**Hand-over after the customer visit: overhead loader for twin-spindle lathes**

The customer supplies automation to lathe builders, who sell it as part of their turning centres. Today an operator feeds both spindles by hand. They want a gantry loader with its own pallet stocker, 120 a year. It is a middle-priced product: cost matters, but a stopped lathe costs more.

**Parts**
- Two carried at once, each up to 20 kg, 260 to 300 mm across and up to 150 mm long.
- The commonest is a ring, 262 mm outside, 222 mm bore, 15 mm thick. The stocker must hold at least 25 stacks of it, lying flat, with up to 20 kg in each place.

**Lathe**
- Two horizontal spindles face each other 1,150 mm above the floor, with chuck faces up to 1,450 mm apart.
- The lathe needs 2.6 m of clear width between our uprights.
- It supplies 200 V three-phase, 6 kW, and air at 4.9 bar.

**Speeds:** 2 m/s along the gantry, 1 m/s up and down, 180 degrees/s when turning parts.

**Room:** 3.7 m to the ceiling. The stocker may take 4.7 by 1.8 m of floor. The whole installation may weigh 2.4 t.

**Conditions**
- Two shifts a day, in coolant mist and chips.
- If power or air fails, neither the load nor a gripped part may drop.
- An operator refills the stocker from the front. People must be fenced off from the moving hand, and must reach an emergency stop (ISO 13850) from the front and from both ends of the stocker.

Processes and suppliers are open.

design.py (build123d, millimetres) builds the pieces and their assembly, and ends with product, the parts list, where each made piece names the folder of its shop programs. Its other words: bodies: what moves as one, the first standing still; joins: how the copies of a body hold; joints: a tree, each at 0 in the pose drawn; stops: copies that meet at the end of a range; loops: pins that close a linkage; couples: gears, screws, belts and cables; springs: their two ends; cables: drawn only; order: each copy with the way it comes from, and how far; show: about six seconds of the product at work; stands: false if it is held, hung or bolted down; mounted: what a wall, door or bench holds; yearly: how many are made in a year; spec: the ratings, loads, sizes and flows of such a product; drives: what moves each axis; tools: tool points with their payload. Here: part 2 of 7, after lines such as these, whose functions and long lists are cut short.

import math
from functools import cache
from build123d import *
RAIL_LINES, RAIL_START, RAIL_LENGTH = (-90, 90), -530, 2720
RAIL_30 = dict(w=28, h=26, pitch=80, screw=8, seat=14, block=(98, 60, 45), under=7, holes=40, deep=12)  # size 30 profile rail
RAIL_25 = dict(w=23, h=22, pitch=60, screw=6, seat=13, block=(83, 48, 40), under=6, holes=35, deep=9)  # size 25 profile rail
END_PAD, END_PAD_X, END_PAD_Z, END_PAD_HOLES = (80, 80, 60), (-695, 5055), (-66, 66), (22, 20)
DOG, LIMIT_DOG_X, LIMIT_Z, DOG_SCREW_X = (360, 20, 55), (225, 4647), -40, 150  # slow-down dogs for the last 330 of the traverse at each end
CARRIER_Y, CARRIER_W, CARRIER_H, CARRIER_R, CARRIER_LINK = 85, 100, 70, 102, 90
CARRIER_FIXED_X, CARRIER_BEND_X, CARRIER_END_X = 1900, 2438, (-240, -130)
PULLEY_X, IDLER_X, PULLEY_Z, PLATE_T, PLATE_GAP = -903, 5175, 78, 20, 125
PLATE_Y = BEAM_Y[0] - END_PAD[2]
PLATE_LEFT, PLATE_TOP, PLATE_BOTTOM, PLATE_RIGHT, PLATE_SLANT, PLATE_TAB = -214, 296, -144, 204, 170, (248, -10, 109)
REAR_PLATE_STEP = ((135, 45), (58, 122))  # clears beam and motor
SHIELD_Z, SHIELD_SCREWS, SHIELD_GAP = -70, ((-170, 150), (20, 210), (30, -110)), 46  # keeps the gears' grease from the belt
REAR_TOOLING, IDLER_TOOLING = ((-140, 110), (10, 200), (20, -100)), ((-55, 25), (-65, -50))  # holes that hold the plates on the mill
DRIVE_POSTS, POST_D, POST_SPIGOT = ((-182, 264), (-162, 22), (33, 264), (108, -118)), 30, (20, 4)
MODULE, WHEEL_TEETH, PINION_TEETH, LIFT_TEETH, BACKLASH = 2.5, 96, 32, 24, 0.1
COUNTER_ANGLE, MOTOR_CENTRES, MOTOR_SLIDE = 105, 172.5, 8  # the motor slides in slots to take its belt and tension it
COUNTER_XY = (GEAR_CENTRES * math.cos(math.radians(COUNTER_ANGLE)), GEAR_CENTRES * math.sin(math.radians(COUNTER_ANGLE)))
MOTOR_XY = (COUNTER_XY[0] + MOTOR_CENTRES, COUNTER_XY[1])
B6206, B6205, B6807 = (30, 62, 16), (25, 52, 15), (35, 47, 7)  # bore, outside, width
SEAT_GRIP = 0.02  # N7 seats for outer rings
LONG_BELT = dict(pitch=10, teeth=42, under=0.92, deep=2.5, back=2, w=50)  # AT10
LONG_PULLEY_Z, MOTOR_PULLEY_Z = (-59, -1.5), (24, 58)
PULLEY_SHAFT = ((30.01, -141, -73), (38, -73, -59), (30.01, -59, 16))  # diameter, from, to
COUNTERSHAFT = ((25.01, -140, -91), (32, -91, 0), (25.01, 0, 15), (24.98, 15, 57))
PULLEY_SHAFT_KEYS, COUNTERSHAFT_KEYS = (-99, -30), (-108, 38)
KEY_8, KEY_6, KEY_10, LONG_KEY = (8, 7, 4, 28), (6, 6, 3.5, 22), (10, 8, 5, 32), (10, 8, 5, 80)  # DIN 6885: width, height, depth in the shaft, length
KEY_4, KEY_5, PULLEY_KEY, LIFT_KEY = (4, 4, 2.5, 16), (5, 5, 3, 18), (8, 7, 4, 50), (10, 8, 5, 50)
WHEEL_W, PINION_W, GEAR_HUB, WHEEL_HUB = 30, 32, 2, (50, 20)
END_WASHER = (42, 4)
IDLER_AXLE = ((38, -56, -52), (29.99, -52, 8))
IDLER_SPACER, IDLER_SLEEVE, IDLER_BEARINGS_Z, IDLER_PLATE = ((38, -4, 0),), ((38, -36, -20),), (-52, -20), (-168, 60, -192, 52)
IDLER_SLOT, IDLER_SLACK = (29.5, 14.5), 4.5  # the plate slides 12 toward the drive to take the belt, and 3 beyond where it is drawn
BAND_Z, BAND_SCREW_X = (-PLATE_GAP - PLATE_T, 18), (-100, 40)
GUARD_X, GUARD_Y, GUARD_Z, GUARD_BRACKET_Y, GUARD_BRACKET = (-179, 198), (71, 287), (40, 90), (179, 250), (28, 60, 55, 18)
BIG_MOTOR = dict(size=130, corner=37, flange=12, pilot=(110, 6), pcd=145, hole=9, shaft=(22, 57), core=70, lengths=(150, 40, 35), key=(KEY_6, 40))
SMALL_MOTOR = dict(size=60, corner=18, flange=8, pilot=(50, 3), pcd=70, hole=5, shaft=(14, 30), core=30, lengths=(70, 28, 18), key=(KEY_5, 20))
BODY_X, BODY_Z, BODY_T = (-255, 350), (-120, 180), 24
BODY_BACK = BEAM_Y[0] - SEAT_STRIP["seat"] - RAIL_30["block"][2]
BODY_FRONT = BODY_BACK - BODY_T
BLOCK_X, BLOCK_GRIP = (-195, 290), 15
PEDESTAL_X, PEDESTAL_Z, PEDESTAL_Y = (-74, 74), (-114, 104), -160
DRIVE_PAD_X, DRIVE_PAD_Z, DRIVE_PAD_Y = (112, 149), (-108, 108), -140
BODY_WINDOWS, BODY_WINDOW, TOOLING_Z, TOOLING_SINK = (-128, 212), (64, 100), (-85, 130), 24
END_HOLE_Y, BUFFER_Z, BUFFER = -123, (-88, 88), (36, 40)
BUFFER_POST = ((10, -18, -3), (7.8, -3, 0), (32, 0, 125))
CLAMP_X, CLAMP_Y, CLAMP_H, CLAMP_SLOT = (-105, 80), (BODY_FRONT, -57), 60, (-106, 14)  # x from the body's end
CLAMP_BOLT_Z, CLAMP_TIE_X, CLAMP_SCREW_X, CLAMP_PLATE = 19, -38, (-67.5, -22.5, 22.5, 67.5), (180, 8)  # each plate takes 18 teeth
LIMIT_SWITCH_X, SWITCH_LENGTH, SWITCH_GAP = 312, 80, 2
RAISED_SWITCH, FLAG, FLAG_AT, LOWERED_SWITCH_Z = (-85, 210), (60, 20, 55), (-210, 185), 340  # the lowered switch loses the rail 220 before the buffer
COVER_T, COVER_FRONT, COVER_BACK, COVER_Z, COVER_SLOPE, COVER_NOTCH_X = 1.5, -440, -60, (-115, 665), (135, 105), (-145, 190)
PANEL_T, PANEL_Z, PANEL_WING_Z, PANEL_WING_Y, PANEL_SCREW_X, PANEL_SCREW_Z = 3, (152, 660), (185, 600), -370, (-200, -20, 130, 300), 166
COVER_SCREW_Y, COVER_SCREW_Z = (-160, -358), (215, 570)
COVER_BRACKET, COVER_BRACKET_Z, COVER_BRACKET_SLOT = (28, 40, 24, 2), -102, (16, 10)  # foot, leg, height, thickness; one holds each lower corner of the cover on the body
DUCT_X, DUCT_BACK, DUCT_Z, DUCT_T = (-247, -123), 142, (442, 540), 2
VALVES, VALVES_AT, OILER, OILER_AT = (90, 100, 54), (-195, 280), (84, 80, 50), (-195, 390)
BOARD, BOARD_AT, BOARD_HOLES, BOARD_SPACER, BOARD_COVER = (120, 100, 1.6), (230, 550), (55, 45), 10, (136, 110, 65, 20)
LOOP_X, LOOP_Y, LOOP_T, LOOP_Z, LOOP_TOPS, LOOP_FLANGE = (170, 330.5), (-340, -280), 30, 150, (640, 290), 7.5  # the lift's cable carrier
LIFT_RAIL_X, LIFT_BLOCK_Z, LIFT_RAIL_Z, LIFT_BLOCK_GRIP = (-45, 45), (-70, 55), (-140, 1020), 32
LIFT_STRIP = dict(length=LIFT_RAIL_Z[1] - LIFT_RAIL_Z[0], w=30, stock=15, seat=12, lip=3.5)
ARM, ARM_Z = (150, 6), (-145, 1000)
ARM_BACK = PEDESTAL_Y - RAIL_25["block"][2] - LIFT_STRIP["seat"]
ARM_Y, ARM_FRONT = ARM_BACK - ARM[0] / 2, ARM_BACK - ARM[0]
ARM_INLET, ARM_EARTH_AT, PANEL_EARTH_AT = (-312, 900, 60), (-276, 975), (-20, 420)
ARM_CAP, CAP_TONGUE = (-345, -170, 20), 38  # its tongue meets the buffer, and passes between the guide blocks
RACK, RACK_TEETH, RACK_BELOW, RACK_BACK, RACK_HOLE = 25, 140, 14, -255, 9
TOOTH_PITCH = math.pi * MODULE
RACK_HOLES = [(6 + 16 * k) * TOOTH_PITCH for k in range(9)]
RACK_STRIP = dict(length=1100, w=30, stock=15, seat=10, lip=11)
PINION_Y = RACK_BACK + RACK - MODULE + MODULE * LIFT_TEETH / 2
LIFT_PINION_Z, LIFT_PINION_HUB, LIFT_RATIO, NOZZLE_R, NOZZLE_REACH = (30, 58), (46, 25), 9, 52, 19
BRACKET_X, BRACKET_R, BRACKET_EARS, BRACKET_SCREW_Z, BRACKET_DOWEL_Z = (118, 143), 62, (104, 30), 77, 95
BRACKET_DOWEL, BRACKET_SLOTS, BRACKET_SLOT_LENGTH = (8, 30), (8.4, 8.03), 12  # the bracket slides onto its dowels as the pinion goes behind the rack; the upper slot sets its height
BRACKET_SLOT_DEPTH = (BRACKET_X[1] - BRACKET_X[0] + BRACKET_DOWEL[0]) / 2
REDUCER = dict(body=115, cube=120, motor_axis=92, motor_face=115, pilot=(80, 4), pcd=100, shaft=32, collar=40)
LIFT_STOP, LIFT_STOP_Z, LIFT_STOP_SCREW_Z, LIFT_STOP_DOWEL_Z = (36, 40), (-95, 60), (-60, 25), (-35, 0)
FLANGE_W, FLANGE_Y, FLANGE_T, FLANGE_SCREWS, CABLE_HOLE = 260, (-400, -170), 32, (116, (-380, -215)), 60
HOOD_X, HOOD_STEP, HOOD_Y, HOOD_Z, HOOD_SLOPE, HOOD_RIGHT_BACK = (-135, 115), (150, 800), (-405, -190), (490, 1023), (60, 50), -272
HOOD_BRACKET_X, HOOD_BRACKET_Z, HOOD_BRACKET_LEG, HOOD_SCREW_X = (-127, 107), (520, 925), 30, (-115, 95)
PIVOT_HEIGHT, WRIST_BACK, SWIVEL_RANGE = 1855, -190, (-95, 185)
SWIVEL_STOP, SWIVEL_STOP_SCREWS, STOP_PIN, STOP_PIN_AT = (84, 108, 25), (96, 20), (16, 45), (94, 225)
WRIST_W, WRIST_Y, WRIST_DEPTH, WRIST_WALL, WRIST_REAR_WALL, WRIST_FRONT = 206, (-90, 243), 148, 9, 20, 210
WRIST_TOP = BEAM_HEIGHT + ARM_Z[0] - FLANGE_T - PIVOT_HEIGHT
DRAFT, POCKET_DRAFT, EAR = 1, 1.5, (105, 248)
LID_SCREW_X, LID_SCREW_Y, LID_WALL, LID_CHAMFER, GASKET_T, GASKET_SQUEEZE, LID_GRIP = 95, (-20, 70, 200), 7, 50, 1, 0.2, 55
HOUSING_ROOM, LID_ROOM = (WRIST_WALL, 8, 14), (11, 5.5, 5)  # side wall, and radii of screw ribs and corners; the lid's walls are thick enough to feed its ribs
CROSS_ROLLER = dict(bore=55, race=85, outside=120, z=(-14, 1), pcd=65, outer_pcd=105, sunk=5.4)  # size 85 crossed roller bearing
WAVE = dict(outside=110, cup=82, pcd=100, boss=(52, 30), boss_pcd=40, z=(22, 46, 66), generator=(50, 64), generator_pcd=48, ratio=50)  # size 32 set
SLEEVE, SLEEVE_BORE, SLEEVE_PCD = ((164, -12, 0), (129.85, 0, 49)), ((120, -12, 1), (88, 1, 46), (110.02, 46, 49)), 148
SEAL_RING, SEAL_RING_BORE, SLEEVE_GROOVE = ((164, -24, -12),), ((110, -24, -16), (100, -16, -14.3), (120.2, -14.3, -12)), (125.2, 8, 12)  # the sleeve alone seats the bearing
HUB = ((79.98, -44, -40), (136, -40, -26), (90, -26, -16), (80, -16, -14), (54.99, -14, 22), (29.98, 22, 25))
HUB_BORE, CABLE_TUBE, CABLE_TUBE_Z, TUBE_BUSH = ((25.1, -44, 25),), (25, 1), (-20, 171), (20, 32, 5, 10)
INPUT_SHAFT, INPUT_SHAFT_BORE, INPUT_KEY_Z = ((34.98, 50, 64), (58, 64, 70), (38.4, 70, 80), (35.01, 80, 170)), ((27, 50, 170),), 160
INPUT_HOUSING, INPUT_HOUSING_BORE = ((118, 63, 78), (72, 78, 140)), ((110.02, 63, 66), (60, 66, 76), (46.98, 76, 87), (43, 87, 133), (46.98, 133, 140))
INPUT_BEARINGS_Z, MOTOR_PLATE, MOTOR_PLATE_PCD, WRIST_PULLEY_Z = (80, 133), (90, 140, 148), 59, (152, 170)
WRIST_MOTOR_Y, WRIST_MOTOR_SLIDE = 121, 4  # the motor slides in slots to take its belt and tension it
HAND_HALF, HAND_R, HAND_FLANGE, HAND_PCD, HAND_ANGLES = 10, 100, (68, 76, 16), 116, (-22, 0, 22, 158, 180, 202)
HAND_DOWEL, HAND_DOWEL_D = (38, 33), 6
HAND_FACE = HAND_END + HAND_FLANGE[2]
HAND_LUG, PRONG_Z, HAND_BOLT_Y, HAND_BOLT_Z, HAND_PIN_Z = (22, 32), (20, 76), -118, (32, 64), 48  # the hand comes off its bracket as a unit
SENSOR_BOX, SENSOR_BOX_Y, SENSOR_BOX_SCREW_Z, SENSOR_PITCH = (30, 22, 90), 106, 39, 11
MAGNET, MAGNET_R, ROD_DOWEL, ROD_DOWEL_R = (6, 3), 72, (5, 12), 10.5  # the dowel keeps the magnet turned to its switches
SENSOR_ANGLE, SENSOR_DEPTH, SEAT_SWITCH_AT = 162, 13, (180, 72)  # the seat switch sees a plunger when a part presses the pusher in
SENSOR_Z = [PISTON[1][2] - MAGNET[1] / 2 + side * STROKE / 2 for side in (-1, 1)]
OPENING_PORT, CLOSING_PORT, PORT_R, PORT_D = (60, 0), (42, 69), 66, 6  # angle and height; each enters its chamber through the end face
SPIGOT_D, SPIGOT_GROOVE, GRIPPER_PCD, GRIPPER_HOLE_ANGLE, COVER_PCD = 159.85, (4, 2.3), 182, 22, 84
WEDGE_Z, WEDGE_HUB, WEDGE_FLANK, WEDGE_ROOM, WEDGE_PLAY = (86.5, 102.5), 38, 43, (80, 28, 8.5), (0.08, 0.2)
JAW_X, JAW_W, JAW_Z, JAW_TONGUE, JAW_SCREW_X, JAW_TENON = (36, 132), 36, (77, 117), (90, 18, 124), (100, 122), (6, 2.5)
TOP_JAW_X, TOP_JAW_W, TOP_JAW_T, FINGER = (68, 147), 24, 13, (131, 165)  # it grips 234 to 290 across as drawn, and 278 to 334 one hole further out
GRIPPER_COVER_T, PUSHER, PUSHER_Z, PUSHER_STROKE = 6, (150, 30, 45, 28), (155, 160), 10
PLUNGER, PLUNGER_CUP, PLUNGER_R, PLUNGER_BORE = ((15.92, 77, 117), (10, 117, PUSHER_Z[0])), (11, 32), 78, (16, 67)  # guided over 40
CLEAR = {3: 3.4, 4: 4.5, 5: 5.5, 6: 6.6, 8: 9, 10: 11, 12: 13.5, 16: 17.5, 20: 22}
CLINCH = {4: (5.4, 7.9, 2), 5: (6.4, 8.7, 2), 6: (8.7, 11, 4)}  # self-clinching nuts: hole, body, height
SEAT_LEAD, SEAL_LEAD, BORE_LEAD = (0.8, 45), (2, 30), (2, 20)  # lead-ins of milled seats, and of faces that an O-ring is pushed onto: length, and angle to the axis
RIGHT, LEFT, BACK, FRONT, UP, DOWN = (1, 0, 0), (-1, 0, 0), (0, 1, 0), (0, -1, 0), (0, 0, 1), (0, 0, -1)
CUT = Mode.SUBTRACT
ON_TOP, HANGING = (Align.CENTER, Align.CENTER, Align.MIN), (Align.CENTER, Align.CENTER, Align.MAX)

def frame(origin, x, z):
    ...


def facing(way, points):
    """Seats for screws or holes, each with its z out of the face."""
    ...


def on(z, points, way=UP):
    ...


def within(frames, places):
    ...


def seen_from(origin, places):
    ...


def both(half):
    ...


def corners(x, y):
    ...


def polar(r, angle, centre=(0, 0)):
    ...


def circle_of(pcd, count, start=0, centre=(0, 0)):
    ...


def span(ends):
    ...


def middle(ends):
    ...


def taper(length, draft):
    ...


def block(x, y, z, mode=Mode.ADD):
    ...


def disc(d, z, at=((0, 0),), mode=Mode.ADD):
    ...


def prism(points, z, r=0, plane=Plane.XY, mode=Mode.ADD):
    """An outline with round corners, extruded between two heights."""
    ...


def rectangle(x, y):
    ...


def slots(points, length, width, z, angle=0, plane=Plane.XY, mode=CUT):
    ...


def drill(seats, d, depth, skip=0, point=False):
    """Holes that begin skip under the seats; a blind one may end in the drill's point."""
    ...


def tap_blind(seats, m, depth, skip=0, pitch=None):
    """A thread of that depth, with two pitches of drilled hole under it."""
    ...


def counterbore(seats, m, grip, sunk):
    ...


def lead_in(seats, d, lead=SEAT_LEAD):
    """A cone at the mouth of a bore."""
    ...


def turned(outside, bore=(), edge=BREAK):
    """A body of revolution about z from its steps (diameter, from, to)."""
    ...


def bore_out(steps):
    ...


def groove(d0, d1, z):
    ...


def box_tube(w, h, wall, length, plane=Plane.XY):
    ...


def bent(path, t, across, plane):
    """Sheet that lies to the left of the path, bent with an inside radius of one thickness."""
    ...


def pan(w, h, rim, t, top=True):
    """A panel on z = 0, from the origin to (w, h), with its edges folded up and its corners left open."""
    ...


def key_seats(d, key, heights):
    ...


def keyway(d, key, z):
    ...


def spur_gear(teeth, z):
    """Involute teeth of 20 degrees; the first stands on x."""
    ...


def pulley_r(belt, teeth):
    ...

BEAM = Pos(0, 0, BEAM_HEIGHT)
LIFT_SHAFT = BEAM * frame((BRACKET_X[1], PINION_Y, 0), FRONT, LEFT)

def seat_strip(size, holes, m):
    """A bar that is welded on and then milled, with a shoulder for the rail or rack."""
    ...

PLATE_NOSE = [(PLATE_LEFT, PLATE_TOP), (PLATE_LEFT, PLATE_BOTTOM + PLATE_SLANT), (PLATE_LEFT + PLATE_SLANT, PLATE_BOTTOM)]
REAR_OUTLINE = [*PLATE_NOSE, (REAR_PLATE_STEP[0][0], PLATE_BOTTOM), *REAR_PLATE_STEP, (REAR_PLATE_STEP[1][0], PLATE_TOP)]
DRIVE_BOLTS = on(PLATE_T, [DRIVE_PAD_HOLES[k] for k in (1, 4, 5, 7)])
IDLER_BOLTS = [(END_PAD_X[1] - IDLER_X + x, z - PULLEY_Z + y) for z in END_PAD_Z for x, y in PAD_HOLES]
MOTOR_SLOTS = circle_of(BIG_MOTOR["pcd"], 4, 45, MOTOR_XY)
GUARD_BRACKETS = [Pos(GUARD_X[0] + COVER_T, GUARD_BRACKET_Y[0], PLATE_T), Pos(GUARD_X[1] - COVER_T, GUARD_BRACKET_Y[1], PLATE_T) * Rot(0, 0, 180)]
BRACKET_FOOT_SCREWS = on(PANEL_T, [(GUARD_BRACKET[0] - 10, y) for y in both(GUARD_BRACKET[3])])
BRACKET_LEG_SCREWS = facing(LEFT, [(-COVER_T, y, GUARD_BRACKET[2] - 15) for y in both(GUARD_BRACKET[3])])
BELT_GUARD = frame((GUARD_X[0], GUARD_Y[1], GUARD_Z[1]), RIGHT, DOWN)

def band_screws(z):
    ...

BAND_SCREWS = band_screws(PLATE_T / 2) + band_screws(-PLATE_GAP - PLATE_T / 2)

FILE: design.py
def bearing_plate_holes():
    """Seats for the two shafts' bearings and the posts, in a plate from z = 0 to its thickness."""
    for (_, outside, width), at in ((B6206, (0, 0)), (B6205, COUNTER_XY)):
        disc(outside - SEAT_GRIP, (0, width), [at], CUT)
        disc(outside - 8, (0, PLATE_T), [at], CUT)
        lead_in(on(0, [at], DOWN), outside - SEAT_GRIP)
    disc(POST_SPIGOT[0], (0, POST_SPIGOT[1] + 1), DRIVE_POSTS, CUT)
    lead_in(on(0, DRIVE_POSTS, DOWN), POST_SPIGOT[0])
    disc(CLEAR[12], (0, PLATE_T), DRIVE_POSTS, CUT)
    tap_blind(band_screws(PLATE_T / 2), 5, 11, COVER_T)


def make_drive_plate():
    (tab, low, high), pilot = PLATE_TAB, BIG_MOTOR["pilot"][0] + 0.5
    with BuildPart() as plate:
        prism([*PLATE_NOSE, (PLATE_RIGHT, PLATE_BOTTOM), (PLATE_RIGHT, low), (tab, low), (tab, high), (PLATE_RIGHT, high), (PLATE_RIGHT, PLATE_TOP)], (0, PLATE_T), 6)
        bearing_plate_holes()
        slots([MOTOR_XY], pilot + MOTOR_SLIDE, pilot, (0, PLATE_T))
        slots(MOTOR_SLOTS, CLEAR[8] + MOTOR_SLIDE, CLEAR[8], (0, PLATE_T))
        tap_blind(on(0, SHIELD_SCREWS, DOWN), 5, 10)
        drill(DRIVE_BOLTS, CLEAR[12], PLATE_T)
        drill(within(GUARD_BRACKETS, BRACKET_FOOT_SCREWS), 5, PLATE_T, PANEL_T)
    return plate.part


def make_rear_plate():
    with BuildPart() as plate:
        prism(REAR_OUTLINE, (0, PLATE_T), 6)
        bearing_plate_holes()
        disc(CLEAR[8], (0, PLATE_T), REAR_TOOLING, CUT)
        mirror(about=Plane.XY, mode=Mode.REPLACE)
    return plate.part


def make_gear_shield():
    """With the band and the rear plate it boxes the gears in; its walls face the beam and the motor."""
    t, z, ends = COVER_T, (SHIELD_Z - COVER_T, SHIELD_Z), [Vector(corner) for corner in REAR_OUTLINE[-4:]]
    with BuildPart() as shield:
        with BuildSketch(Plane.XY.offset(z[0])):
            Polygon(*REAR_OUTLINE, align=None)
            offset(amount=-2 * t, kind=Kind.INTERSECTION)
        extrude(amount=t, dir=UP)
        for a, b, gap in zip(ends, ends[1:], (2 * t, 2 * t, SHIELD_GAP)):
            way = (b - a).normalized()
            bent([(0, 0.5 - PLATE_GAP), (0, z[1]), (-4 * t, z[1])], t, (2 * t - (b - a).length, -gap), Plane(a, (way.Y, -way.X, 0), -way))
        disc(PULLEY_SHAFT[1][0] + 4, z, mode=CUT)
        disc(COUNTERSHAFT[1][0] + 4, z, [COUNTER_XY], CUT)
        disc(POST_D + 1, z, DRIVE_POSTS, CUT)
        disc(CLEAR[5], z, SHIELD_SCREWS, CUT)
    return shield.part


DRIVE_POST = ((POST_SPIGOT[0] - 0.03, -PLATE_GAP - POST_SPIGOT[1], -PLATE_GAP), (POST_D, -PLATE_GAP, 0), (POST_SPIGOT[0] - 0.03, 0, POST_SPIGOT[1]))


def make_drive_post():
    with BuildPart() as post:
        turned(DRIVE_POST)
        tap_blind(on(DRIVE_POST[-1][2], [(0, 0)]) + on(DRIVE_POST[0][1], [(0, 0)], DOWN), 12, 24)
    return post.part


def make_pulley_shaft():
    with BuildPart() as shaft:
        turned(PULLEY_SHAFT)
        key_seats(B6206[0], PULLEY_KEY, PULLEY_SHAFT_KEYS)
        tap_blind(on(PULLEY_SHAFT[-1][2], [(0, 0)]), 12, 16)  # for a puller
    return shaft.part


def make_countershaft():
    with BuildPart() as shaft:
        turned(COUNTERSHAFT)
        key_seats(B6205[0], KEY_8, COUNTERSHAFT_KEYS[:1])
        key_seats(B6205[0], KEY_8, COUNTERSHAFT_KEYS[1:])
        tap_blind(on(COUNTERSHAFT[-1][2], [(0, 0)]), 8, 18)
    return shaft.part


WHEEL_BLANK = ((40, -GEAR_HUB, 0), (MODULE * (WHEEL_TEETH + 2), 0, WHEEL_W), (WHEEL_HUB[0], WHEEL_W, WHEEL_W + WHEEL_HUB[1]))
PINION_BLANK = ((34, -GEAR_HUB, 0), (MODULE * (PINION_TEETH + 2), 0, PINION_W))
LIFT_PINION_BLANK = ((LIFT_PINION_HUB[0], -LIFT_PINION_HUB[1], 0), (MODULE * (LIFT_TEETH + 2), 0, span(LIFT_PINION_Z)))


def keyed_gear(teeth, blank, bore, key):
    z = (blank[0][1], blank[-1][2])
    with BuildPart() as gear:
        spur_gear(teeth, max(blank)[1:])
        for d, *hub in sorted(blank)[:-1]:
            disc(d, hub)
        bore_out(((bore, *z),))
        keyway(bore, key, z)
    return gear.part


def make_gear_wheel():
    return keyed_gear(WHEEL_TEETH, WHEEL_BLANK, B6206[0], PULLEY_KEY)


def make_drive_pinion():
    return keyed_gear(PINION_TEETH, PINION_BLANK, B6205[0], KEY_8)


def make_lift_pinion():
    return keyed_gear(LIFT_TEETH, LIFT_PINION_BLANK, REDUCER["shaft"], LIFT_KEY)


def ring_piece(outside, bore):
    with BuildPart() as ring:
        turned(outside, bore)
    return ring.part


WASHER, WASHER_BORE = ((END_WASHER[0], 0, END_WASHER[1]),), ((CLEAR[8], 0, END_WASHER[1]),)
IDLER_SPACER_BORE, IDLER_SLEEVE_BORE = (((30.2, *ring[0][1:]),) for ring in (IDLER_SPACER, IDLER_SLEEVE))


def make_end_washer():
    return ring_piece(WASHER, WASHER_BORE)


def make_idler_spacer():
    return ring_piece(IDLER_SPACER, IDLER_SPACER_BORE)


def make_idler_sleeve():
    return ring_piece(IDLER_SLEEVE, IDLER_SLEEVE_BORE)


def make_idler_axle():
    with BuildPart() as axle:
        turned(IDLER_AXLE)
        tap_blind(on(IDLER_AXLE[-1][2], [(0, 0)]), 16, 32)
    return axle.part


def make_idler_plate():
    left, right, bottom, top = IDLER_PLATE
    with BuildPart() as plate:
        prism([(left, bottom), (left + END_PAD[0] + IDLER_SLOT[0], bottom), (right, -top), (right, top), (left, top)], (0, PLATE_T), 6)
        slots([(x + IDLER_SLACK, y) for x, y in IDLER_BOLTS], *IDLER_SLOT, (0, PLATE_T))
        disc(B6206[0], (0, IDLER_AXLE[-1][2] + 0.5), mode=CUT)
        lead_in(on(0, [(0, 0)], DOWN), B6206[0])
        disc(CLEAR[16], (0, PLATE_T), mode=CUT)
        disc(CLEAR[8], (0, PLATE_T), IDLER_TOOLING, CUT)
        tap_blind(facing(RIGHT, [(right, 0, PLATE_T / 2)]), 10, 30)
    return plate.part


def make_gear_band():
    with BuildPart() as band:
        bent([(REAR_PLATE_STEP[0][0], PLATE_BOTTOM), *PLATE_NOSE[::-1], (PLATE_RIGHT, PLATE_TOP)], COVER_T, BAND_Z, Plane.XY)
        drill(BAND_SCREWS, CLEAR[5], COVER_T)
    return band.part


def make_belt_guard():
    with BuildPart() as guard:
        pan(span(GUARD_X), span(GUARD_Y), span(GUARD_Z), COVER_T)
        drill(seen_from(BELT_GUARD, within(GUARD_BRACKETS, BRACKET_LEG_SCREWS)), CLEAR[5], COVER_T)
    return guard.part


def make_guard_bracket():
    foot, long, high, _ = GUARD_BRACKET
    with BuildPart() as bracket:
        bent([(0, high), (0, 0), (foot, 0)], PANEL_T, both(long / 2), Plane.XZ)
        drill(BRACKET_FOOT_SCREWS, CLEAR[5], PANEL_T)
        drill(BRACKET_LEG_SCREWS, CLINCH[5][0], PANEL_T, COVER_T)
    return bracket.part


# ---------------------------------------------------------------- carriage


def block_holes(rail):
    return corners(rail["holes"] / 2, rail["holes"] / 2)


BLOCK_SCREWS = facing(FRONT, [(x + u, BODY_BACK - BLOCK_GRIP, z + v) for x in BLOCK_X for z in RAIL_LINES for u, v in block_holes(RAIL_30)])
LIFT_BLOCK_SCREWS = facing(BACK, [(x + u, PEDESTAL_Y + LIFT_BLOCK_GRIP, z + v) for x in LIFT_RAIL_X for z in LIFT_BLOCK_Z for u, v in block_holes(RAIL_25)])
LIFT_STOP_SCREWS = facing(FRONT, [(0, PEDESTAL_Y - LIFT_STOP[1] + 9, z) for z in LIFT_STOP_SCREW_Z])
LIFT_STOP_DOWELS = facing(FRONT, [(0, PEDESTAL_Y, z) for z in LIFT_STOP_DOWEL_Z])
BRACKET_SCREWS = facing(FRONT, [(middle(BRACKET_X), DRIVE_PAD_Y - BRACKET_EARS[1], z) for z in both(BRACKET_SCREW_Z)])
BRACKET_DOWELS = facing(FRONT, [(middle(BRACKET_X), DRIVE_PAD_Y, z) for z in both(BRACKET_DOWEL_Z)])
PANEL_SCREWS = facing(BACK, [(x, BODY_BACK + PANEL_T, PANEL_SCREW_Z) for x in PANEL_SCREW_X])
BODY_ENDS = list(zip(BODY_X, (LEFT, RIGHT)))
COVER_BRACKETS = [frame((BODY_X[0] + COVER_T, BODY_FRONT, COVER_BRACKET_Z), RIGHT, UP), frame((BODY_X[1] - COVER_T, BODY_FRONT, COVER_BRACKET_Z), LEFT, DOWN)]
COVER_BRACKET_SCREWS = within(COVER_BRACKETS, facing(FRONT, [(COVER_BRACKET_SLOT[0], -COVER_BRACKET[3], 0)]))
BUFFER_SEATS = [seat for x, way in BODY_ENDS for seat in facing(way, [(x, END_HOLE_Y, z) for z in BUFFER_Z])]
LIMIT_SWITCH = facing(FRONT, [(LIMIT_SWITCH_X, BODY_FRONT + 2, LIMIT_Z)])
BODY_TOOLING = facing(BACK, [(x, BODY_BACK, z) for x in BODY_WINDOWS for z in TOOLING_Z])  # they hold it on the mill
BELT_Y = PLATE_Y - middle(LONG_PULLEY_Z)
BELT_UNDERSIDE = PULLEY_Z - pulley_r(LONG_BELT, LONG_BELT["teeth"]) - LONG_BELT["back"]
CLAMP_Z = BELT_UNDERSIDE + CLAMP_SLOT[1] / 2
CLAMPS = [frame((x, 0, CLAMP_Z), way, up) for (x, way), up in zip(BODY_ENDS, (DOWN, UP))]
CLAMP_BOLTS = facing(RIGHT, [(CLAMP_X[1], END_HOLE_Y, z) for z in both(CLAMP_BOLT_Z)])
CLAMP_TIES = facing(FRONT, [(CLAMP_TIE_X, BODY_BACK - BLOCK_GRIP, z) for z in both(CLAMP_BOLT_Z)])
CLAMP_SCREWS = on(BELT_UNDERSIDE + LONG_BELT["back"] + CLAMP_PLATE[1] - 2 + 30, [(x, BELT_Y) for x in CLAMP_SCREW_X])


def drafted(points, y, r, draft, mode=Mode.ADD):
    """An outline in the carriage's plane that tapers from y[0] to y[1]."""
    with BuildSketch(Plane.XZ.offset(-y[0]), mode=Mode.PRIVATE) as outline:
        Polygon(*points, align=None)
        fillet(outline.vertices(), r)
    extrude(outline.sketch, -span(y), taper=draft, mode=mode)


def carriage_casting(stock=0):
    """The body as cast, with stock on the faces that are machined."""
    grown = lambda ends: (ends[0] - stock, ends[1] + stock)
    with BuildPart() as casting:
        drafted(rectangle(grown(BODY_X), grown(BODY_Z)), (BODY_BACK + stock, BODY_FRONT), 6, 2 * DRAFT * bool(stock))
        drafted(rectangle(PEDESTAL_X, PEDESTAL_Z), (BODY_FRONT, PEDESTAL_Y - stock), 10, 2 * DRAFT)
        drafted(rectangle(DRIVE_PAD_X, DRIVE_PAD_Z), (BODY_FRONT, DRIVE_PAD_Y - stock), 10, 2 * DRAFT)
        fillet([edge for edge in casting.faces().filter_by(Plane.XZ).sort_by(SortBy.AREA)[-2].inner_wires().edges()], 3)
        for x in BODY_WINDOWS:
            window = rectangle((x - BODY_WINDOW[0] / 2, x + BODY_WINDOW[0] / 2), both(BODY_WINDOW[1] / 2))
            drafted(window, (BODY_BACK + 5, BODY_FRONT), 15, -3 * DRAFT, CUT)
    return casting.part


def make_carriage_body():
    with BuildPart() as body:
        add(carriage_casting())
        counterbore(BLOCK_SCREWS, 8, BLOCK_GRIP, BODY_T - BLOCK_GRIP)
        counterbore(LIFT_BLOCK_SCREWS, 6, LIFT_BLOCK_GRIP, BODY_BACK - PEDESTAL_Y - LIFT_BLOCK_GRIP)
        tap_blind(LIFT_STOP_SCREWS, 8, 22, LIFT_STOP[1] - 9)
        drill(LIFT_STOP_DOWELS, 8, BODY_BACK - PEDESTAL_Y)
        drill(BRACKET_SCREWS, 10, BODY_BACK - DRIVE_PAD_Y, BRACKET_EARS[1])
        drill(BRACKET_DOWELS, BRACKET_DOWEL[0], BODY_BACK - DRIVE_PAD_Y)
        drill(PANEL_SCREWS, 8, BODY_T, PANEL_T)
        tap_blind(COVER_BRACKET_SCREWS, 6, 16, COVER_BRACKET[3])
        drill(LIMIT_SWITCH, 12, BODY_T)
        drill(LIMIT_SWITCH, 22, 2, -2)
        tap_blind(BUFFER_SEATS, 10, 21)
        tap_blind(within(CLAMPS, CLAMP_BOLTS), 8, 23, CLAMP_X[1])
        counterbore(within(CLAMPS, CLAMP_TIES), 8, BLOCK_GRIP, BODY_T - BLOCK_GRIP)
        with Locations(BODY_TOOLING):
            CounterSinkHole(CLEAR[8] / 2, TOOLING_SINK / 2, BODY_T, 90)
    return body.part


def make_belt_clamp():
    """It is bolted to the body's end and to its back. Turned over, it serves the other end, so both cheeks are tapped."""
    z = both(CLAMP_H / 2)
    with BuildPart() as clamp:
        block(CLAMP_X, CLAMP_Y, z)
        block((CLAMP_X[0], 0), (BODY_FRONT, BODY_BACK), z, CUT)
        block(CLAMP_X, (CLAMP_SLOT[0], CLAMP_Y[1]), both(CLAMP_SLOT[1] / 2), CUT)
        drill(CLAMP_BOLTS, CLEAR[8], CLAMP_X[1])
        tap_blind(CLAMP_TIES, 8, 17, BLOCK_GRIP)
        disc(8, z, [(middle(CLAMP_X) + x, BELT_Y) for x in CLAMP_SCREW_X], CUT)
    return clamp.part


def make_buffer_post():
    with BuildPart() as post:
        turned(BUFFER_POST)
        tap_blind(on(BUFFER_POST[-1][2], [(0, 0)]), 8, 15)
        drill(facing(RIGHT, [(BUFFER_POST[-1][0] / 2, 0, 25)]), 8.5, BUFFER_POST[-1][0])  # for a tommy bar
    return post.part


LIFT_BUFFER_Y = PEDESTAL_Y - LIFT_STOP[1] / 2 - 2
LIFT_BUFFERS = on(LIFT_STOP_Z[0], [(0, LIFT_BUFFER_Y)], DOWN) + on(LIFT_STOP_Z[1], [(0, LIFT_BUFFER_Y)])
NOZZLE_SEAT = Pos(0, NOZZLE_R, span(BRACKET_X))
REDUCER_SCREWS = on(span(BRACKET_X) - 9, circle_of(REDUCER["pcd"], 4, 45))


def make_lift_stop():
    with BuildPart() as stop:
        block(both(LIFT_STOP[0] / 2), (PEDESTAL_Y - LIFT_STOP[1], PEDESTAL_Y), LIFT_STOP_Z)
        counterbore(LIFT_STOP_SCREWS, 8, LIFT_STOP[1] - 9, 9)
        drill(LIFT_STOP_DOWELS, 8.02, LIFT_STOP[1], -LIFT_STOP[1])
        tap_blind(LIFT_BUFFERS, 8, 15)
    return stop.part


def make_reducer_bracket():
    base, (ear, thick), t = PINION_Y - DRIVE_PAD_Y, BRACKET_EARS, span(BRACKET_X)
    with BuildPart() as bracket:
        with BuildSketch() as outline:
            Circle(BRACKET_R)
            Polygon((0, BRACKET_R), (base + thick, BRACKET_R), (base + thick, ear), (base, ear), (base, -ear), (base + thick, -ear), (base + thick, -BRACKET_R), (0, -BRACKET_R), align=None)
            fillet([v for v in outline.vertices() if abs(abs(v.Y) - BRACKET_R) < 0.01 and v.X < -1], 5.5)
        extrude(amount=t)
        disc(REDUCER["pilot"][0], (0, t), mode=CUT)
        lead_in(on(0, [(0, 0)], DOWN), REDUCER["pilot"][0])
        counterbore(REDUCER_SCREWS, 8, t - 9, 9)
        tap_blind([NOZZLE_SEAT], 5, 10)
        drill(seen_from(LIFT_SHAFT, within([BEAM], BRACKET_SCREWS)), CLEAR[10], thick)
        for y, width in zip(both(BRACKET_DOWEL_Z), BRACKET_SLOTS):
            slots([(base, y)], 2 * BRACKET_SLOT_LENGTH + width, width, (t - BRACKET_SLOT_DEPTH, t))
    return bracket.part


PANEL_X = (BODY_X[0] + COVER_T, BODY_X[1] - COVER_T)
COVER_SCREWS = [seat for x, way in BODY_ENDS for seat in facing(way, [(x, y, z) for y in COVER_SCREW_Y for z in COVER_SCREW_Z])]
VALVES_SEAT, OILER_SEAT, BOARD_SEAT = (frame((x, BODY_BACK, z), RIGHT, FRONT) for x, z in (VALVES_AT, OILER_AT, BOARD_AT))
FOOT_SCREWS = on(6, [(x, 0) for x in both(37)])
BOARD_COVER_SCREWS = on(COVER_T, [(x, 0) for x in both(BOARD_COVER[0] / 2 + BOARD_COVER[3] - 8)])
LIFT_SWITCH_SEATS = facing(BACK, [(x, BODY_BACK + PANEL_T, z) for x, z in (RAISED_SWITCH, (LIFT_RAIL_X[1], LOWERED_SWITCH_Z))])
PANEL_EARTH = frame((PANEL_EARTH_AT[0], BODY_BACK, PANEL_EARTH_AT[1]), UP, FRONT)
LOOP_STUDS = facing(LEFT, [(PANEL_X[1] - PANEL_T - LOOP_FLANGE, LOOP_Y[0] - 13, LOOP_TOPS[1] - z) for z in (12, 38)])
CARRIER_END_SCREWS = on(DUCT_Z[0] + DUCT_T, [(middle(CARRIER_END_X) + x, CARRIER_Y + y) for x, y in corners(48, 40)])
CARRIER_MOUTH = ((CARRIER_END_X[0] + 15, CARRIER_END_X[1] - 15), (CARRIER_Y - 42, CARRIER_Y + 42))
COVER_LINE = [(COVER_BACK, COVER_Z[1]), (COVER_FRONT + COVER_SLOPE[0], COVER_Z[1]), (COVER_FRONT, COVER_Z[1] - COVER_SLOPE[1]), (COVER_FRONT, COVER_Z[0])]


def make_back_panel():
    (x0, x1), back = PANEL_X, BODY_BACK + PANEL_T
    with BuildPart() as panel:
        bent([(x1, PANEL_WING_Y), (x1, back), (x0, back), (x0, PANEL_WING_Y)], PANEL_T, PANEL_WING_Z, Plane.XY)
        block((x0 + 2 * PANEL_T, x1 - 2 * PANEL_T), (BODY_BACK, back), PANEL_Z)
        prism(rectangle((DUCT_X[0] + 12, DUCT_X[1] - 12), (DUCT_Z[0] + 10, DUCT_Z[1] - 10)), (-back, -BODY_BACK), 10, Plane.XZ, CUT)
        drill(PANEL_SCREWS, CLEAR[8], PANEL_T)
        drill(COVER_SCREWS, CLINCH[6][0], PANEL_T, COVER_T)
        drill([PANEL_EARTH], CLINCH[6][0], PANEL_T)
        drill(within([VALVES_SEAT, OILER_SEAT], FOOT_SCREWS), CLINCH[5][0], PANEL_T, 6)
        drill(within([BOARD_SEAT], on(0, corners(*BOARD_HOLES))), 3, PANEL_T)
        drill(within([BOARD_SEAT], BOARD_COVER_SCREWS), CLINCH[4][0], PANEL_T, COVER_T)
        drill(LIFT_SWITCH_SEATS, 12, PANEL_T)
        drill(LOOP_STUDS, 5, PANEL_T, LOOP_FLANGE)
    return panel.part


def make_cable_duct():
    (x0, x1), (z0, z1), front, t = DUCT_X, DUCT_Z, BODY_BACK + PANEL_T, DUCT_T
    with BuildPart() as duct:
        bent([(x0, z1), (x0, z0), (x1, z0), (x1, z1)], t, (2 * t - DUCT_BACK, -front), Plane.XZ)
        bent([(front, z0), (DUCT_BACK, z0), (DUCT_BACK, z1)], t, (x0 + 2 * t, x1 - 2 * t), Plane.YZ)
        prism(rectangle(*CARRIER_MOUTH), (z0, z0 + t), 8, mode=CUT)
        drill(CARRIER_END_SCREWS, CLEAR[5], t)
    return duct.part


def make_cover_front():
    with BuildPart() as cover:
        bent(COVER_LINE, COVER_T, PANEL_X, Plane.YZ)
        block(COVER_NOTCH_X, (COVER_FRONT, COVER_BACK), (COVER_LINE[2][1] - 4, COVER_Z[1]), CUT)
    return cover.part


def make_cover_side():
    step = (BODY_FRONT - 2, BODY_Z[1] + 3)
    with BuildPart() as side:
        prism([*COVER_LINE, (step[0], COVER_Z[0]), step, (COVER_BACK, step[1])], (0, COVER_T), 2 * COVER_T, Plane.YZ)
        drill(facing(RIGHT, [(COVER_T, y, z) for y in COVER_SCREW_Y for z in COVER_SCREW_Z]), CLEAR[6], COVER_T)
    return side.part


def make_cover_bracket():
    """Its leg is spot-welded into the cover's side. Turned over, it serves the other side."""
    (foot, leg, high, t), (x, long) = COVER_BRACKET, COVER_BRACKET_SLOT
    with BuildPart() as bracket:
        bent([(foot, 0), (0, 0), (0, -leg)], t, both(high / 2), Plane.XY)
        slots([(x, 0)], long, CLEAR[6], (0, t), 90, Plane.XZ)
    return bracket.part


def make_terminal_board():
    with BuildPart() as board:
        Box(*BOARD, align=ON_TOP)
        disc(3.2, (0, BOARD[2]), corners(*BOARD_HOLES), CUT)
    return board.part


def make_board_cover():
    w, long, high, foot = BOARD_COVER
    with BuildPart() as cover:
        bent([(-w / 2 - foot, 0), (-w / 2, 0), (-w / 2, high), (w / 2, high), (w / 2, 0), (w / 2 + foot, 0)], COVER_T, both(long / 2), Plane.XZ)
        drill(BOARD_COVER_SCREWS, CLEAR[4], COVER_T)
    return cover.part


# ---------------------------------------------------------------- arm

LIFT_RAIL_HOLES = [RAIL_25["pitch"] * (k + 0.5) for k in range(LIFT_STRIP["length"] // RAIL_25["pitch"])]
RACK_SCREWS = facing(FRONT, [(x, -RACK + 7, RACK_HOLE) for x in RACK_HOLES])
WRIST_BOLTS = [(x, y) for x in both(FLANGE_SCREWS[0]) for y in FLANGE_SCREWS[1]]
WRIST_DOWELS = [(x, ARM_Y) for x in both(FLANGE_SCREWS[0])]
HOOD_SCREWS = facing(FRONT, [(x, HOOD_Y[0], z + HOOD_BRACKET_LEG - 10) for z in HOOD_BRACKET_Z for x in HOOD_SCREW_X])
ARM_EARTH = frame((ARM[0] / 2, *ARM_EARTH_AT), DOWN, RIGHT)
LOOP_END_SCREWS = facing(LEFT, [(HOOD_X[1] - COVER_T, middle(LOOP_Y) + y, LOOP_TOPS[0] - 20) for y in both(18)])
HOOD_EAVES = HOOD_Z[1] - HOOD_SLOPE[1]
HOOD_LINE = [(HOOD_Y[1], HOOD_Z[1]), (HOOD_Y[0] + HOOD_SLOPE[0], HOOD_Z[1]), (HOOD_Y[0] + 1, HOOD_EAVES + 1.2)]


def make_arm_tube():
    with BuildPart() as tube:
        box_tube(ARM[0], ARM[0], ARM[1], span(ARM_Z))
        drill(facing(RIGHT, [(ARM[0] / 2, ARM_INLET[0] - ARM_Y, ARM_INLET[1] - ARM_Z[0])]), ARM_INLET[2], ARM[1])
        drill(seen_from(Pos(0, ARM_Y, ARM_Z[0]), [ARM_EARTH]), 6, ARM[1])
    return tube.part


def make_lift_strip():
    return seat_strip(LIFT_STRIP, [(x, 0) for x in LIFT_RAIL_HOLES], RAIL_25["screw"])


def make_rack_strip():
    across = RACK_STRIP["lip"] - RACK_STRIP["w"] / 2 + RACK_HOLE
    return seat_strip(RACK_STRIP, [(RACK_STRIP["length"] - x, across) for x in RACK_HOLES], 6)


def make_rack():
    """Its back lies on z = 0 and its seat on y = 0; each end lies in the middle of a gap."""
    lean, line = math.tan(math.radians(20)), RACK - MODULE
    gap = lambda z: TOOTH_PITCH / 4 + BACKLASH / 2 + (z - line) * lean
    root, long = line - 1.25 * MODULE, RACK_TEETH * TOOTH_PITCH
    tooth = [(gap(root), root), (gap(RACK), RACK), (TOOTH_PITCH - gap(RACK), RACK), (TOOTH_PITCH - gap(root), root)]
    with BuildPart() as rack:
        prism([(long, root), (long, 0), (0, 0), (0, root), *[(k * TOOTH_PITCH + x, z) for k in range(RACK_TEETH) for x, z in tooth]], (0, RACK), plane=Plane.XZ)
        counterbore(RACK_SCREWS, 6, RACK - 7, 7)
    return rack.part


def make_arm_flange():
    with BuildPart() as flange:
        prism(rectangle(both(FLANGE_W / 2), FLANGE_Y), (-FLANGE_T, 0), 8)
        disc(CABLE_HOLE, (-FLANGE_T, 0), [(0, ARM_Y)], CUT)
        disc(10, (-FLANGE_T, 0), WRIST_BOLTS, CUT)
        disc(8, (-FLANGE_T, 0), WRIST_DOWELS, CUT)
    return flange.part


def make_arm_cap():
    front, back, t = ARM_CAP
    half = [(ARM[0] / 2, front), (ARM[0] / 2, ARM_BACK), (CAP_TONGUE / 2, ARM_BACK), (CAP_TONGUE / 2, back)]
    with BuildPart() as cap:
        prism(half + [(-x, y) for x, y in half[::-1]], (0, t), 5)
    return cap.part


def make_hood_bracket():
    front, leg = HOOD_Y[0] + COVER_T, HOOD_BRACKET_LEG
    with BuildPart() as bracket:
        bent([(front, leg), (front, 0), (ARM_FRONT, 0), (ARM_FRONT, leg)], PANEL_T, HOOD_BRACKET_X, Plane.YZ)
        drill(facing(FRONT, [(x, front, leg - 10) for x in HOOD_SCREW_X]), CLINCH[6][0], PANEL_T)
    return bracket.part


def make_hood():
    (x0, x1), (step_x, step_z), (front, back), t = HOOD_X, HOOD_STEP, HOOD_Y, COVER_T
    with BuildPart() as hood:
        bent([(x0, back), (x0, front), (x1 - 6, front)], t, (HOOD_Z[0], HOOD_EAVES), Plane.XY)
        bent([(0, front), (x1, front), (x1, HOOD_RIGHT_BACK)], t, (HOOD_Z[0], step_z - 3), Plane.XY)
        bent([(0, front), (step_x, front), (step_x, HOOD_RIGHT_BACK)], t, (step_z, HOOD_EAVES), Plane.XY)
        for x, end in ((x0, back), (step_x - t, HOOD_RIGHT_BACK)):
            gable = [(end, HOOD_EAVES), (end, HOOD_Z[1]), HOOD_LINE[1], (front + 2 * t, HOOD_EAVES + 2.8), (front + 2 * t, HOOD_EAVES)]
            prism(gable, (x, x + t), plane=Plane.YZ)
        drill(HOOD_SCREWS, CLEAR[6], t)
        drill(LOOP_END_SCREWS, CLEAR[5], t)
    return hood.part


def make_hood_top():
    with BuildPart() as top:
        bent(HOOD_LINE, COVER_T, (HOOD_X[0] + COVER_T, HOOD_STEP[0] - COVER_T), Plane.YZ)
    return top.part


# ---------------------------------------------------------------- wrist

LID_HOLES = [(x, y) for x in both(LID_SCREW_X) for y in LID_SCREW_Y]
LID_BACK = WRIST_DEPTH + GASKET_T - GASKET_SQUEEZE

LID_SCREWS = on(LID_BACK + LID_GRIP, LID_HOLES)
LID_TOP = WRIST_Y[1] - 5
WRIST_SCREWS = facing(FRONT, [(x, EAR[1], WRIST_BACK - y) for x, y in WRIST_BOLTS])
SLEEVE_SCREWS = on(SEAL_RING[0][1] + 6.5, circle_of(SLEEVE_PCD, 6), DOWN)
HUB_SCREWS = on(CROSS_ROLLER["z"][0] - 10, circle_of(CROSS_ROLLER["pcd"], 8, 22.5), DOWN)
RING_SCREWS = on(CROSS_ROLLER["z"][0] + CROSS_ROLLER["sunk"], circle_of(CROSS_ROLLER["outer_pcd"], 8), DOWN)
FLEXSPLINE_SCREWS = on(WAVE["z"][0] + 6, circle_of(WAVE["boss_pcd"], 6))
SPLINE_SCREWS = on(INPUT_HOUSING[0][2], circle_of(WAVE["pcd"], 8, 22.5))
GENERATOR_SCREWS = on(INPUT_SHAFT[1][2], circle_of(WAVE["generator_pcd"], 4, 45))
MOTOR_PLATE_SCREWS = on(MOTOR_PLATE[1] + 5.5, circle_of(MOTOR_PLATE_PCD, 4, 45))
WRIST_MOTOR_SLOTS = circle_of(SMALL_MOTOR["pcd"], 4, 0, (0, WRIST_MOTOR_Y))
STOP_ANGLES = (STOP_PIN_AT[1] + SWIVEL_RANGE[1] - 360, STOP_PIN_AT[1] + SWIVEL_RANGE[0])
STOP_SCREWS = on(-SWIVEL_STOP[2], [polar(SWIVEL_STOP_SCREWS[0], middle(STOP_ANGLES) + angle) for angle in both(SWIVEL_STOP_SCREWS[1])], DOWN)
HAND_HOLES = [polar(HAND_PCD / 2, angle) for angle in HAND_ANGLES]


def wrist_section(z, inset, top=WRIST_Y[1]):
    with BuildSketch(Plane.XY.offset(z), mode=Mode.PRIVATE) as section:
        with Locations((0, (WRIST_Y[0] + top) / 2)):
            RectangleRounded(WRIST_W - 2 * inset, top - WRIST_Y[0] - 2 * inset, 12 - inset)
    return section.sketch


def wrist_room(z, inset, sizes=HOUSING_ROOM):
    """The room inside housing and lid, with a rib down each side for each of the lid's screws."""
    wall, rib, corner = sizes
    with BuildSketch(Plane.XY.offset(z), mode=Mode.PRIVATE) as section:
        with Locations((0, (WRIST_Y[0] + LID_TOP) / 2)):
            RectangleRounded(WRIST_W - 2 * (wall + inset), LID_TOP - WRIST_Y[0] - 2 * (wall + inset), corner - inset)
        with Locations(*LID_HOLES):
            Circle(rib + inset, mode=CUT)
    return section.sketch


def wrist_core(stock=0):
    with BuildPart() as core:
        loft([wrist_room(WRIST_REAR_WALL, taper(WRIST_DEPTH - WRIST_REAR_WALL, POCKET_DRAFT)), wrist_room(WRIST_DEPTH + stock, -taper(stock, POCKET_DRAFT))], ruled=True)
        fillet(core.faces().sort_by(Axis.Z)[0].edges(), 3)
    return core.part


def wrist_casting(stock=0):
    """The housing's outside as cast, parted at its rim, with stock on the faces that are machined."""
    rim, top = WRIST_DEPTH + stock, WRIST_TOP + 2 * stock

    def flange(z):
        inset = taper(abs(z - rim), DRAFT)
        with BuildSketch(Plane.XY.offset(z), mode=Mode.PRIVATE) as section:
            Polygon(*rectangle(both(FLANGE_W / 2 - inset), (WRIST_Y[1] + inset, top - inset * bool(stock))), align=None)
        return section.sketch

    with BuildPart() as casting:
        loft([wrist_section(-stock, taper(rim + stock, DRAFT), WRIST_Y[1] + 20), wrist_section(rim, 0, WRIST_Y[1] + 20)])
        loft([flange(-stock), flange(rim), flange(WRIST_FRONT)], ruled=True)
    return casting.part


def make_wrist_housing():
    top = lambda points: facing(BACK, [(x, WRIST_TOP, WRIST_BACK - y) for x, y in points])
    with BuildPart() as housing:
        add(wrist_casting())
        add(wrist_core(), mode=CUT)
        disc(round(SLEEVE[1][0]), (0, WRIST_REAR_WALL), mode=CUT)
        lead_in(on(0, [(0, 0)], DOWN), round(SLEEVE[1][0]), SEAL_LEAD)
        drill(STOP_SCREWS, 10, WRIST_REAR_WALL, SWIVEL_STOP[2])
        disc(6, (0, WRIST_REAR_WALL), circle_of(SLEEVE_PCD, 6), CUT)
        tap_blind(on(WRIST_DEPTH, LID_HOLES), 5, 14)
        drill(top([(0, ARM_Y)]), CABLE_HOLE, WRIST_TOP - LID_TOP + 2 * WRIST_WALL)
        drill(top(WRIST_DOWELS), 8.02, WRIST_TOP - WRIST_Y[1])
        drill(WRIST_SCREWS, CLEAR[10], WRIST_TOP - EAR[1])
        for side in (-1, 1):
            block((side * EAR[0], side * FLANGE_W), (WRIST_Y[1], EAR[1]), (0, WRIST_FRONT), CUT)
    return housing.part


def make_swivel_stop():
    """An arc on the housing's back; the pin on the hand's bracket meets its ends."""
    (inside, outside, t), pin = SWIVEL_STOP, STOP_PIN[0] / 2
    flanks = [[polar(side * pin, angle + 90, polar(r, angle)) for r in (inside / 2, 2 * outside)] for angle, side in zip(STOP_ANGLES, (1, -1))]
    with BuildPart() as stop:
        with BuildSketch(Plane.XY.offset(-t)):
            Circle(outside)
            Circle(inside, mode=CUT)
            Polygon(*flanks[0], *flanks[1][::-1], align=None, mode=Mode.INTERSECT)
        extrude(amount=t, dir=UP)
        drill(STOP_SCREWS, CLEAR[10], t)
    return stop.part


def lid_slope(inward):
    """Cuts the lid's lower front edge off at 45 degrees."""
    low = WRIST_Y[0] + inward * math.sqrt(2)
    prism([(low - 20, WRIST_FRONT - LID_CHAMFER - 20), (low + LID_CHAMFER + 5, WRIST_FRONT + 5), (low - 20, WRIST_FRONT + 5)], both(WRIST_W), plane=Plane.YZ, mode=CUT)


def lid_core(stock=0):
    floor = WRIST_FRONT - LID_WALL
    with BuildPart() as core:
        loft([wrist_room(LID_BACK - stock, -taper(stock, POCKET_DRAFT), LID_ROOM), wrist_room(floor, taper(floor - LID_BACK, POCKET_DRAFT), LID_ROOM)], ruled=True)
        lid_slope(LID_WALL)
    return core.part


def lid_casting(stock=0):
    """The lid's outside as cast, parted at its rim."""
    with BuildPart() as casting:
        loft([wrist_section(LID_BACK - stock, -taper(stock, POCKET_DRAFT), LID_TOP), wrist_section(WRIST_FRONT, taper(WRIST_FRONT - LID_BACK, POCKET_DRAFT), LID_TOP)])
        lid_slope(0)
    return casting.part


def make_wrist_lid():
    with BuildPart() as lid:
        add(lid_casting())
        add(lid_core(), mode=CUT)
        counterbore(LID_SCREWS, 5, LID_GRIP, WRIST_FRONT - LID_BACK - LID_GRIP)
    return lid.part


def make_lid_gasket():
    with BuildPart() as gasket:
        extrude(wrist_section(0, 0, LID_TOP), GASKET_T)
        extrude(wrist_room(0, 0), GASKET_T, dir=UP, mode=CUT)
        disc(CLEAR[5], (0, GASKET_T), LID_HOLES, CUT)
    return gasket.part


def make_wrist_sleeve():
    with BuildPart() as sleeve:
        turned(SLEEVE, SLEEVE_BORE)
        groove(SLEEVE_GROOVE[0], SLEEVE[1][0] + 1, SLEEVE_GROOVE[1:])
        disc(CLEAR[6], SLEEVE[0][1:], circle_of(SLEEVE_PCD, 6), CUT)
        tap_blind(RING_SCREWS, 5, 13, span(CROSS_ROLLER["z"]) - CROSS_ROLLER["sunk"])
        tap_blind(SPLINE_SCREWS, 5, 16, INPUT_HOUSING[0][2] - WAVE["z"][1])
    return sleeve.part


def make_seal_ring():
    with BuildPart() as ring:
        turned(SEAL_RING, SEAL_RING_BORE)
        counterbore(SLEEVE_SCREWS, 6, 5.5, 6.5)
    return ring.part


def make_wrist_hub():
    with BuildPart() as hub:
        turned(HUB, HUB_BORE)
        counterbore(HUB_SCREWS, 5, 10, 20)
        tap_blind(FLEXSPLINE_SCREWS, 6, 13, 6)
        disc(8, HUB[1][1:], HAND_HOLES, CUT)
        disc(HAND_DOWEL_D, HUB[1][1:], [HAND_DOWEL], CUT)
    return hub.part


def make_cable_tube():
    with BuildPart() as tube:
        disc(CABLE_TUBE[0], CABLE_TUBE_Z)
        disc(CABLE_TUBE[0] - 2 * CABLE_TUBE[1], CABLE_TUBE_Z, mode=CUT)
    return tube.part


def make_input_shaft():
    with BuildPart() as shaft:
        turned(INPUT_SHAFT, INPUT_SHAFT_BORE)
        key_seats(B6807[0], KEY_4, [INPUT_KEY_Z])
        drill(GENERATOR_SCREWS, CLEAR[4], span(INPUT_SHAFT[1][1:]))
    return shaft.part


def make_input_housing():
    with BuildPart() as housing:
        turned(INPUT_HOUSING, INPUT_HOUSING_BORE)
        drill(SPLINE_SCREWS, CLEAR[5], span(INPUT_HOUSING[0][1:]))
        tap_blind(MOTOR_PLATE_SCREWS, 5, 12, 5.5)
    return housing.part


def make_motor_plate():
    (w, *z), pilot = MOTOR_PLATE, SMALL_MOTOR["pilot"][0] + 0.1
    with BuildPart() as plate:
        prism(rectangle(both(w / 2), (-w / 2, WRIST_MOTOR_Y + w / 2)), z, 12)
        disc(INPUT_HOUSING_BORE[3][0], z, mode=CUT)
        slots([(0, WRIST_MOTOR_Y)], pilot + WRIST_MOTOR_SLIDE, pilot, z, 90)
        slots(WRIST_MOTOR_SLOTS, CLEAR[5] + WRIST_MOTOR_SLIDE, CLEAR[5], z, 90)
        counterbore(MOTOR_PLATE_SCREWS, 5, 5.5, span(z) - 5.5)
    return plate.part


# ---------------------------------------------------------------- hand


def on_rim(angle, z, x=UP):
    """A seat on a gripper's round outside."""
    return frame((*polar(HAND_R, angle), z), x, (*polar(1, angle), 0))


HAND_SCREWS = facing(BACK, [(x, HAND_FACE, z) for x, z in HAND_HOLES])
HAND_BOLTS = facing(RIGHT, [(HAND_HALF + HAND_LUG[0], HAND_BOLT_Y, side * z) for side in (-1, 1) for z in HAND_BOLT_Z])
HAND_PINS = facing(RIGHT, [(HAND_HALF + HAND_LUG[0], HAND_BOLT_Y, z) for z in both(HAND_PIN_Z)])
SENSOR_BOX_SCREWS = facing(BACK, [(0, SENSOR_BOX_Y + SENSOR_BOX[1], z) for z in both(SENSOR_BOX_SCREW_Z)])
SENSOR_SOCKETS = facing(BACK, [(0, SENSOR_BOX_Y + SENSOR_BOX[1] + 6, (2.5 - k) * SENSOR_PITCH) for k in range(6)])
GRIPPER_HOLES = circle_of(GRIPPER_PCD, 6, GRIPPER_HOLE_ANGLE)
COVER_Z_RANGE = (JAW_Z[1], JAW_Z[1] + GRIPPER_COVER_T)
GRIPPER_SCREWS = on(COVER_Z_RANGE[1], GRIPPER_HOLES)
GRIPPER_COVER_SCREWS = on(COVER_Z_RANGE[1], circle_of(COVER_PCD, 3, 60))
PLUNGER_HOLES = circle_of(2 * PLUNGER_R, 3, 60)
TEE_SEAT, CHECK_VALVE_SEAT = on_rim(*OPENING_PORT), on_rim(*CLOSING_PORT, (*polar(1, CLOSING_PORT[0] - 90), 0))
JAW_SWITCHES, SEAT_SWITCH = [on_rim(SENSOR_ANGLE, z) for z in SENSOR_Z], on_rim(*SEAT_SWITCH_AT)
MAGNET_AT, ROD_DOWEL_AT = polar(MAGNET_R, SENSOR_ANGLE), (ROD_DOWEL_R, 0)
WEDGE_SCREW = on(WEDGE_Z[1], [(0, 0)])
JAW_SCREWS = on(JAW_TONGUE[2] + TOP_JAW_T - 8.5, [(x, 0) for x in JAW_SCREW_X])
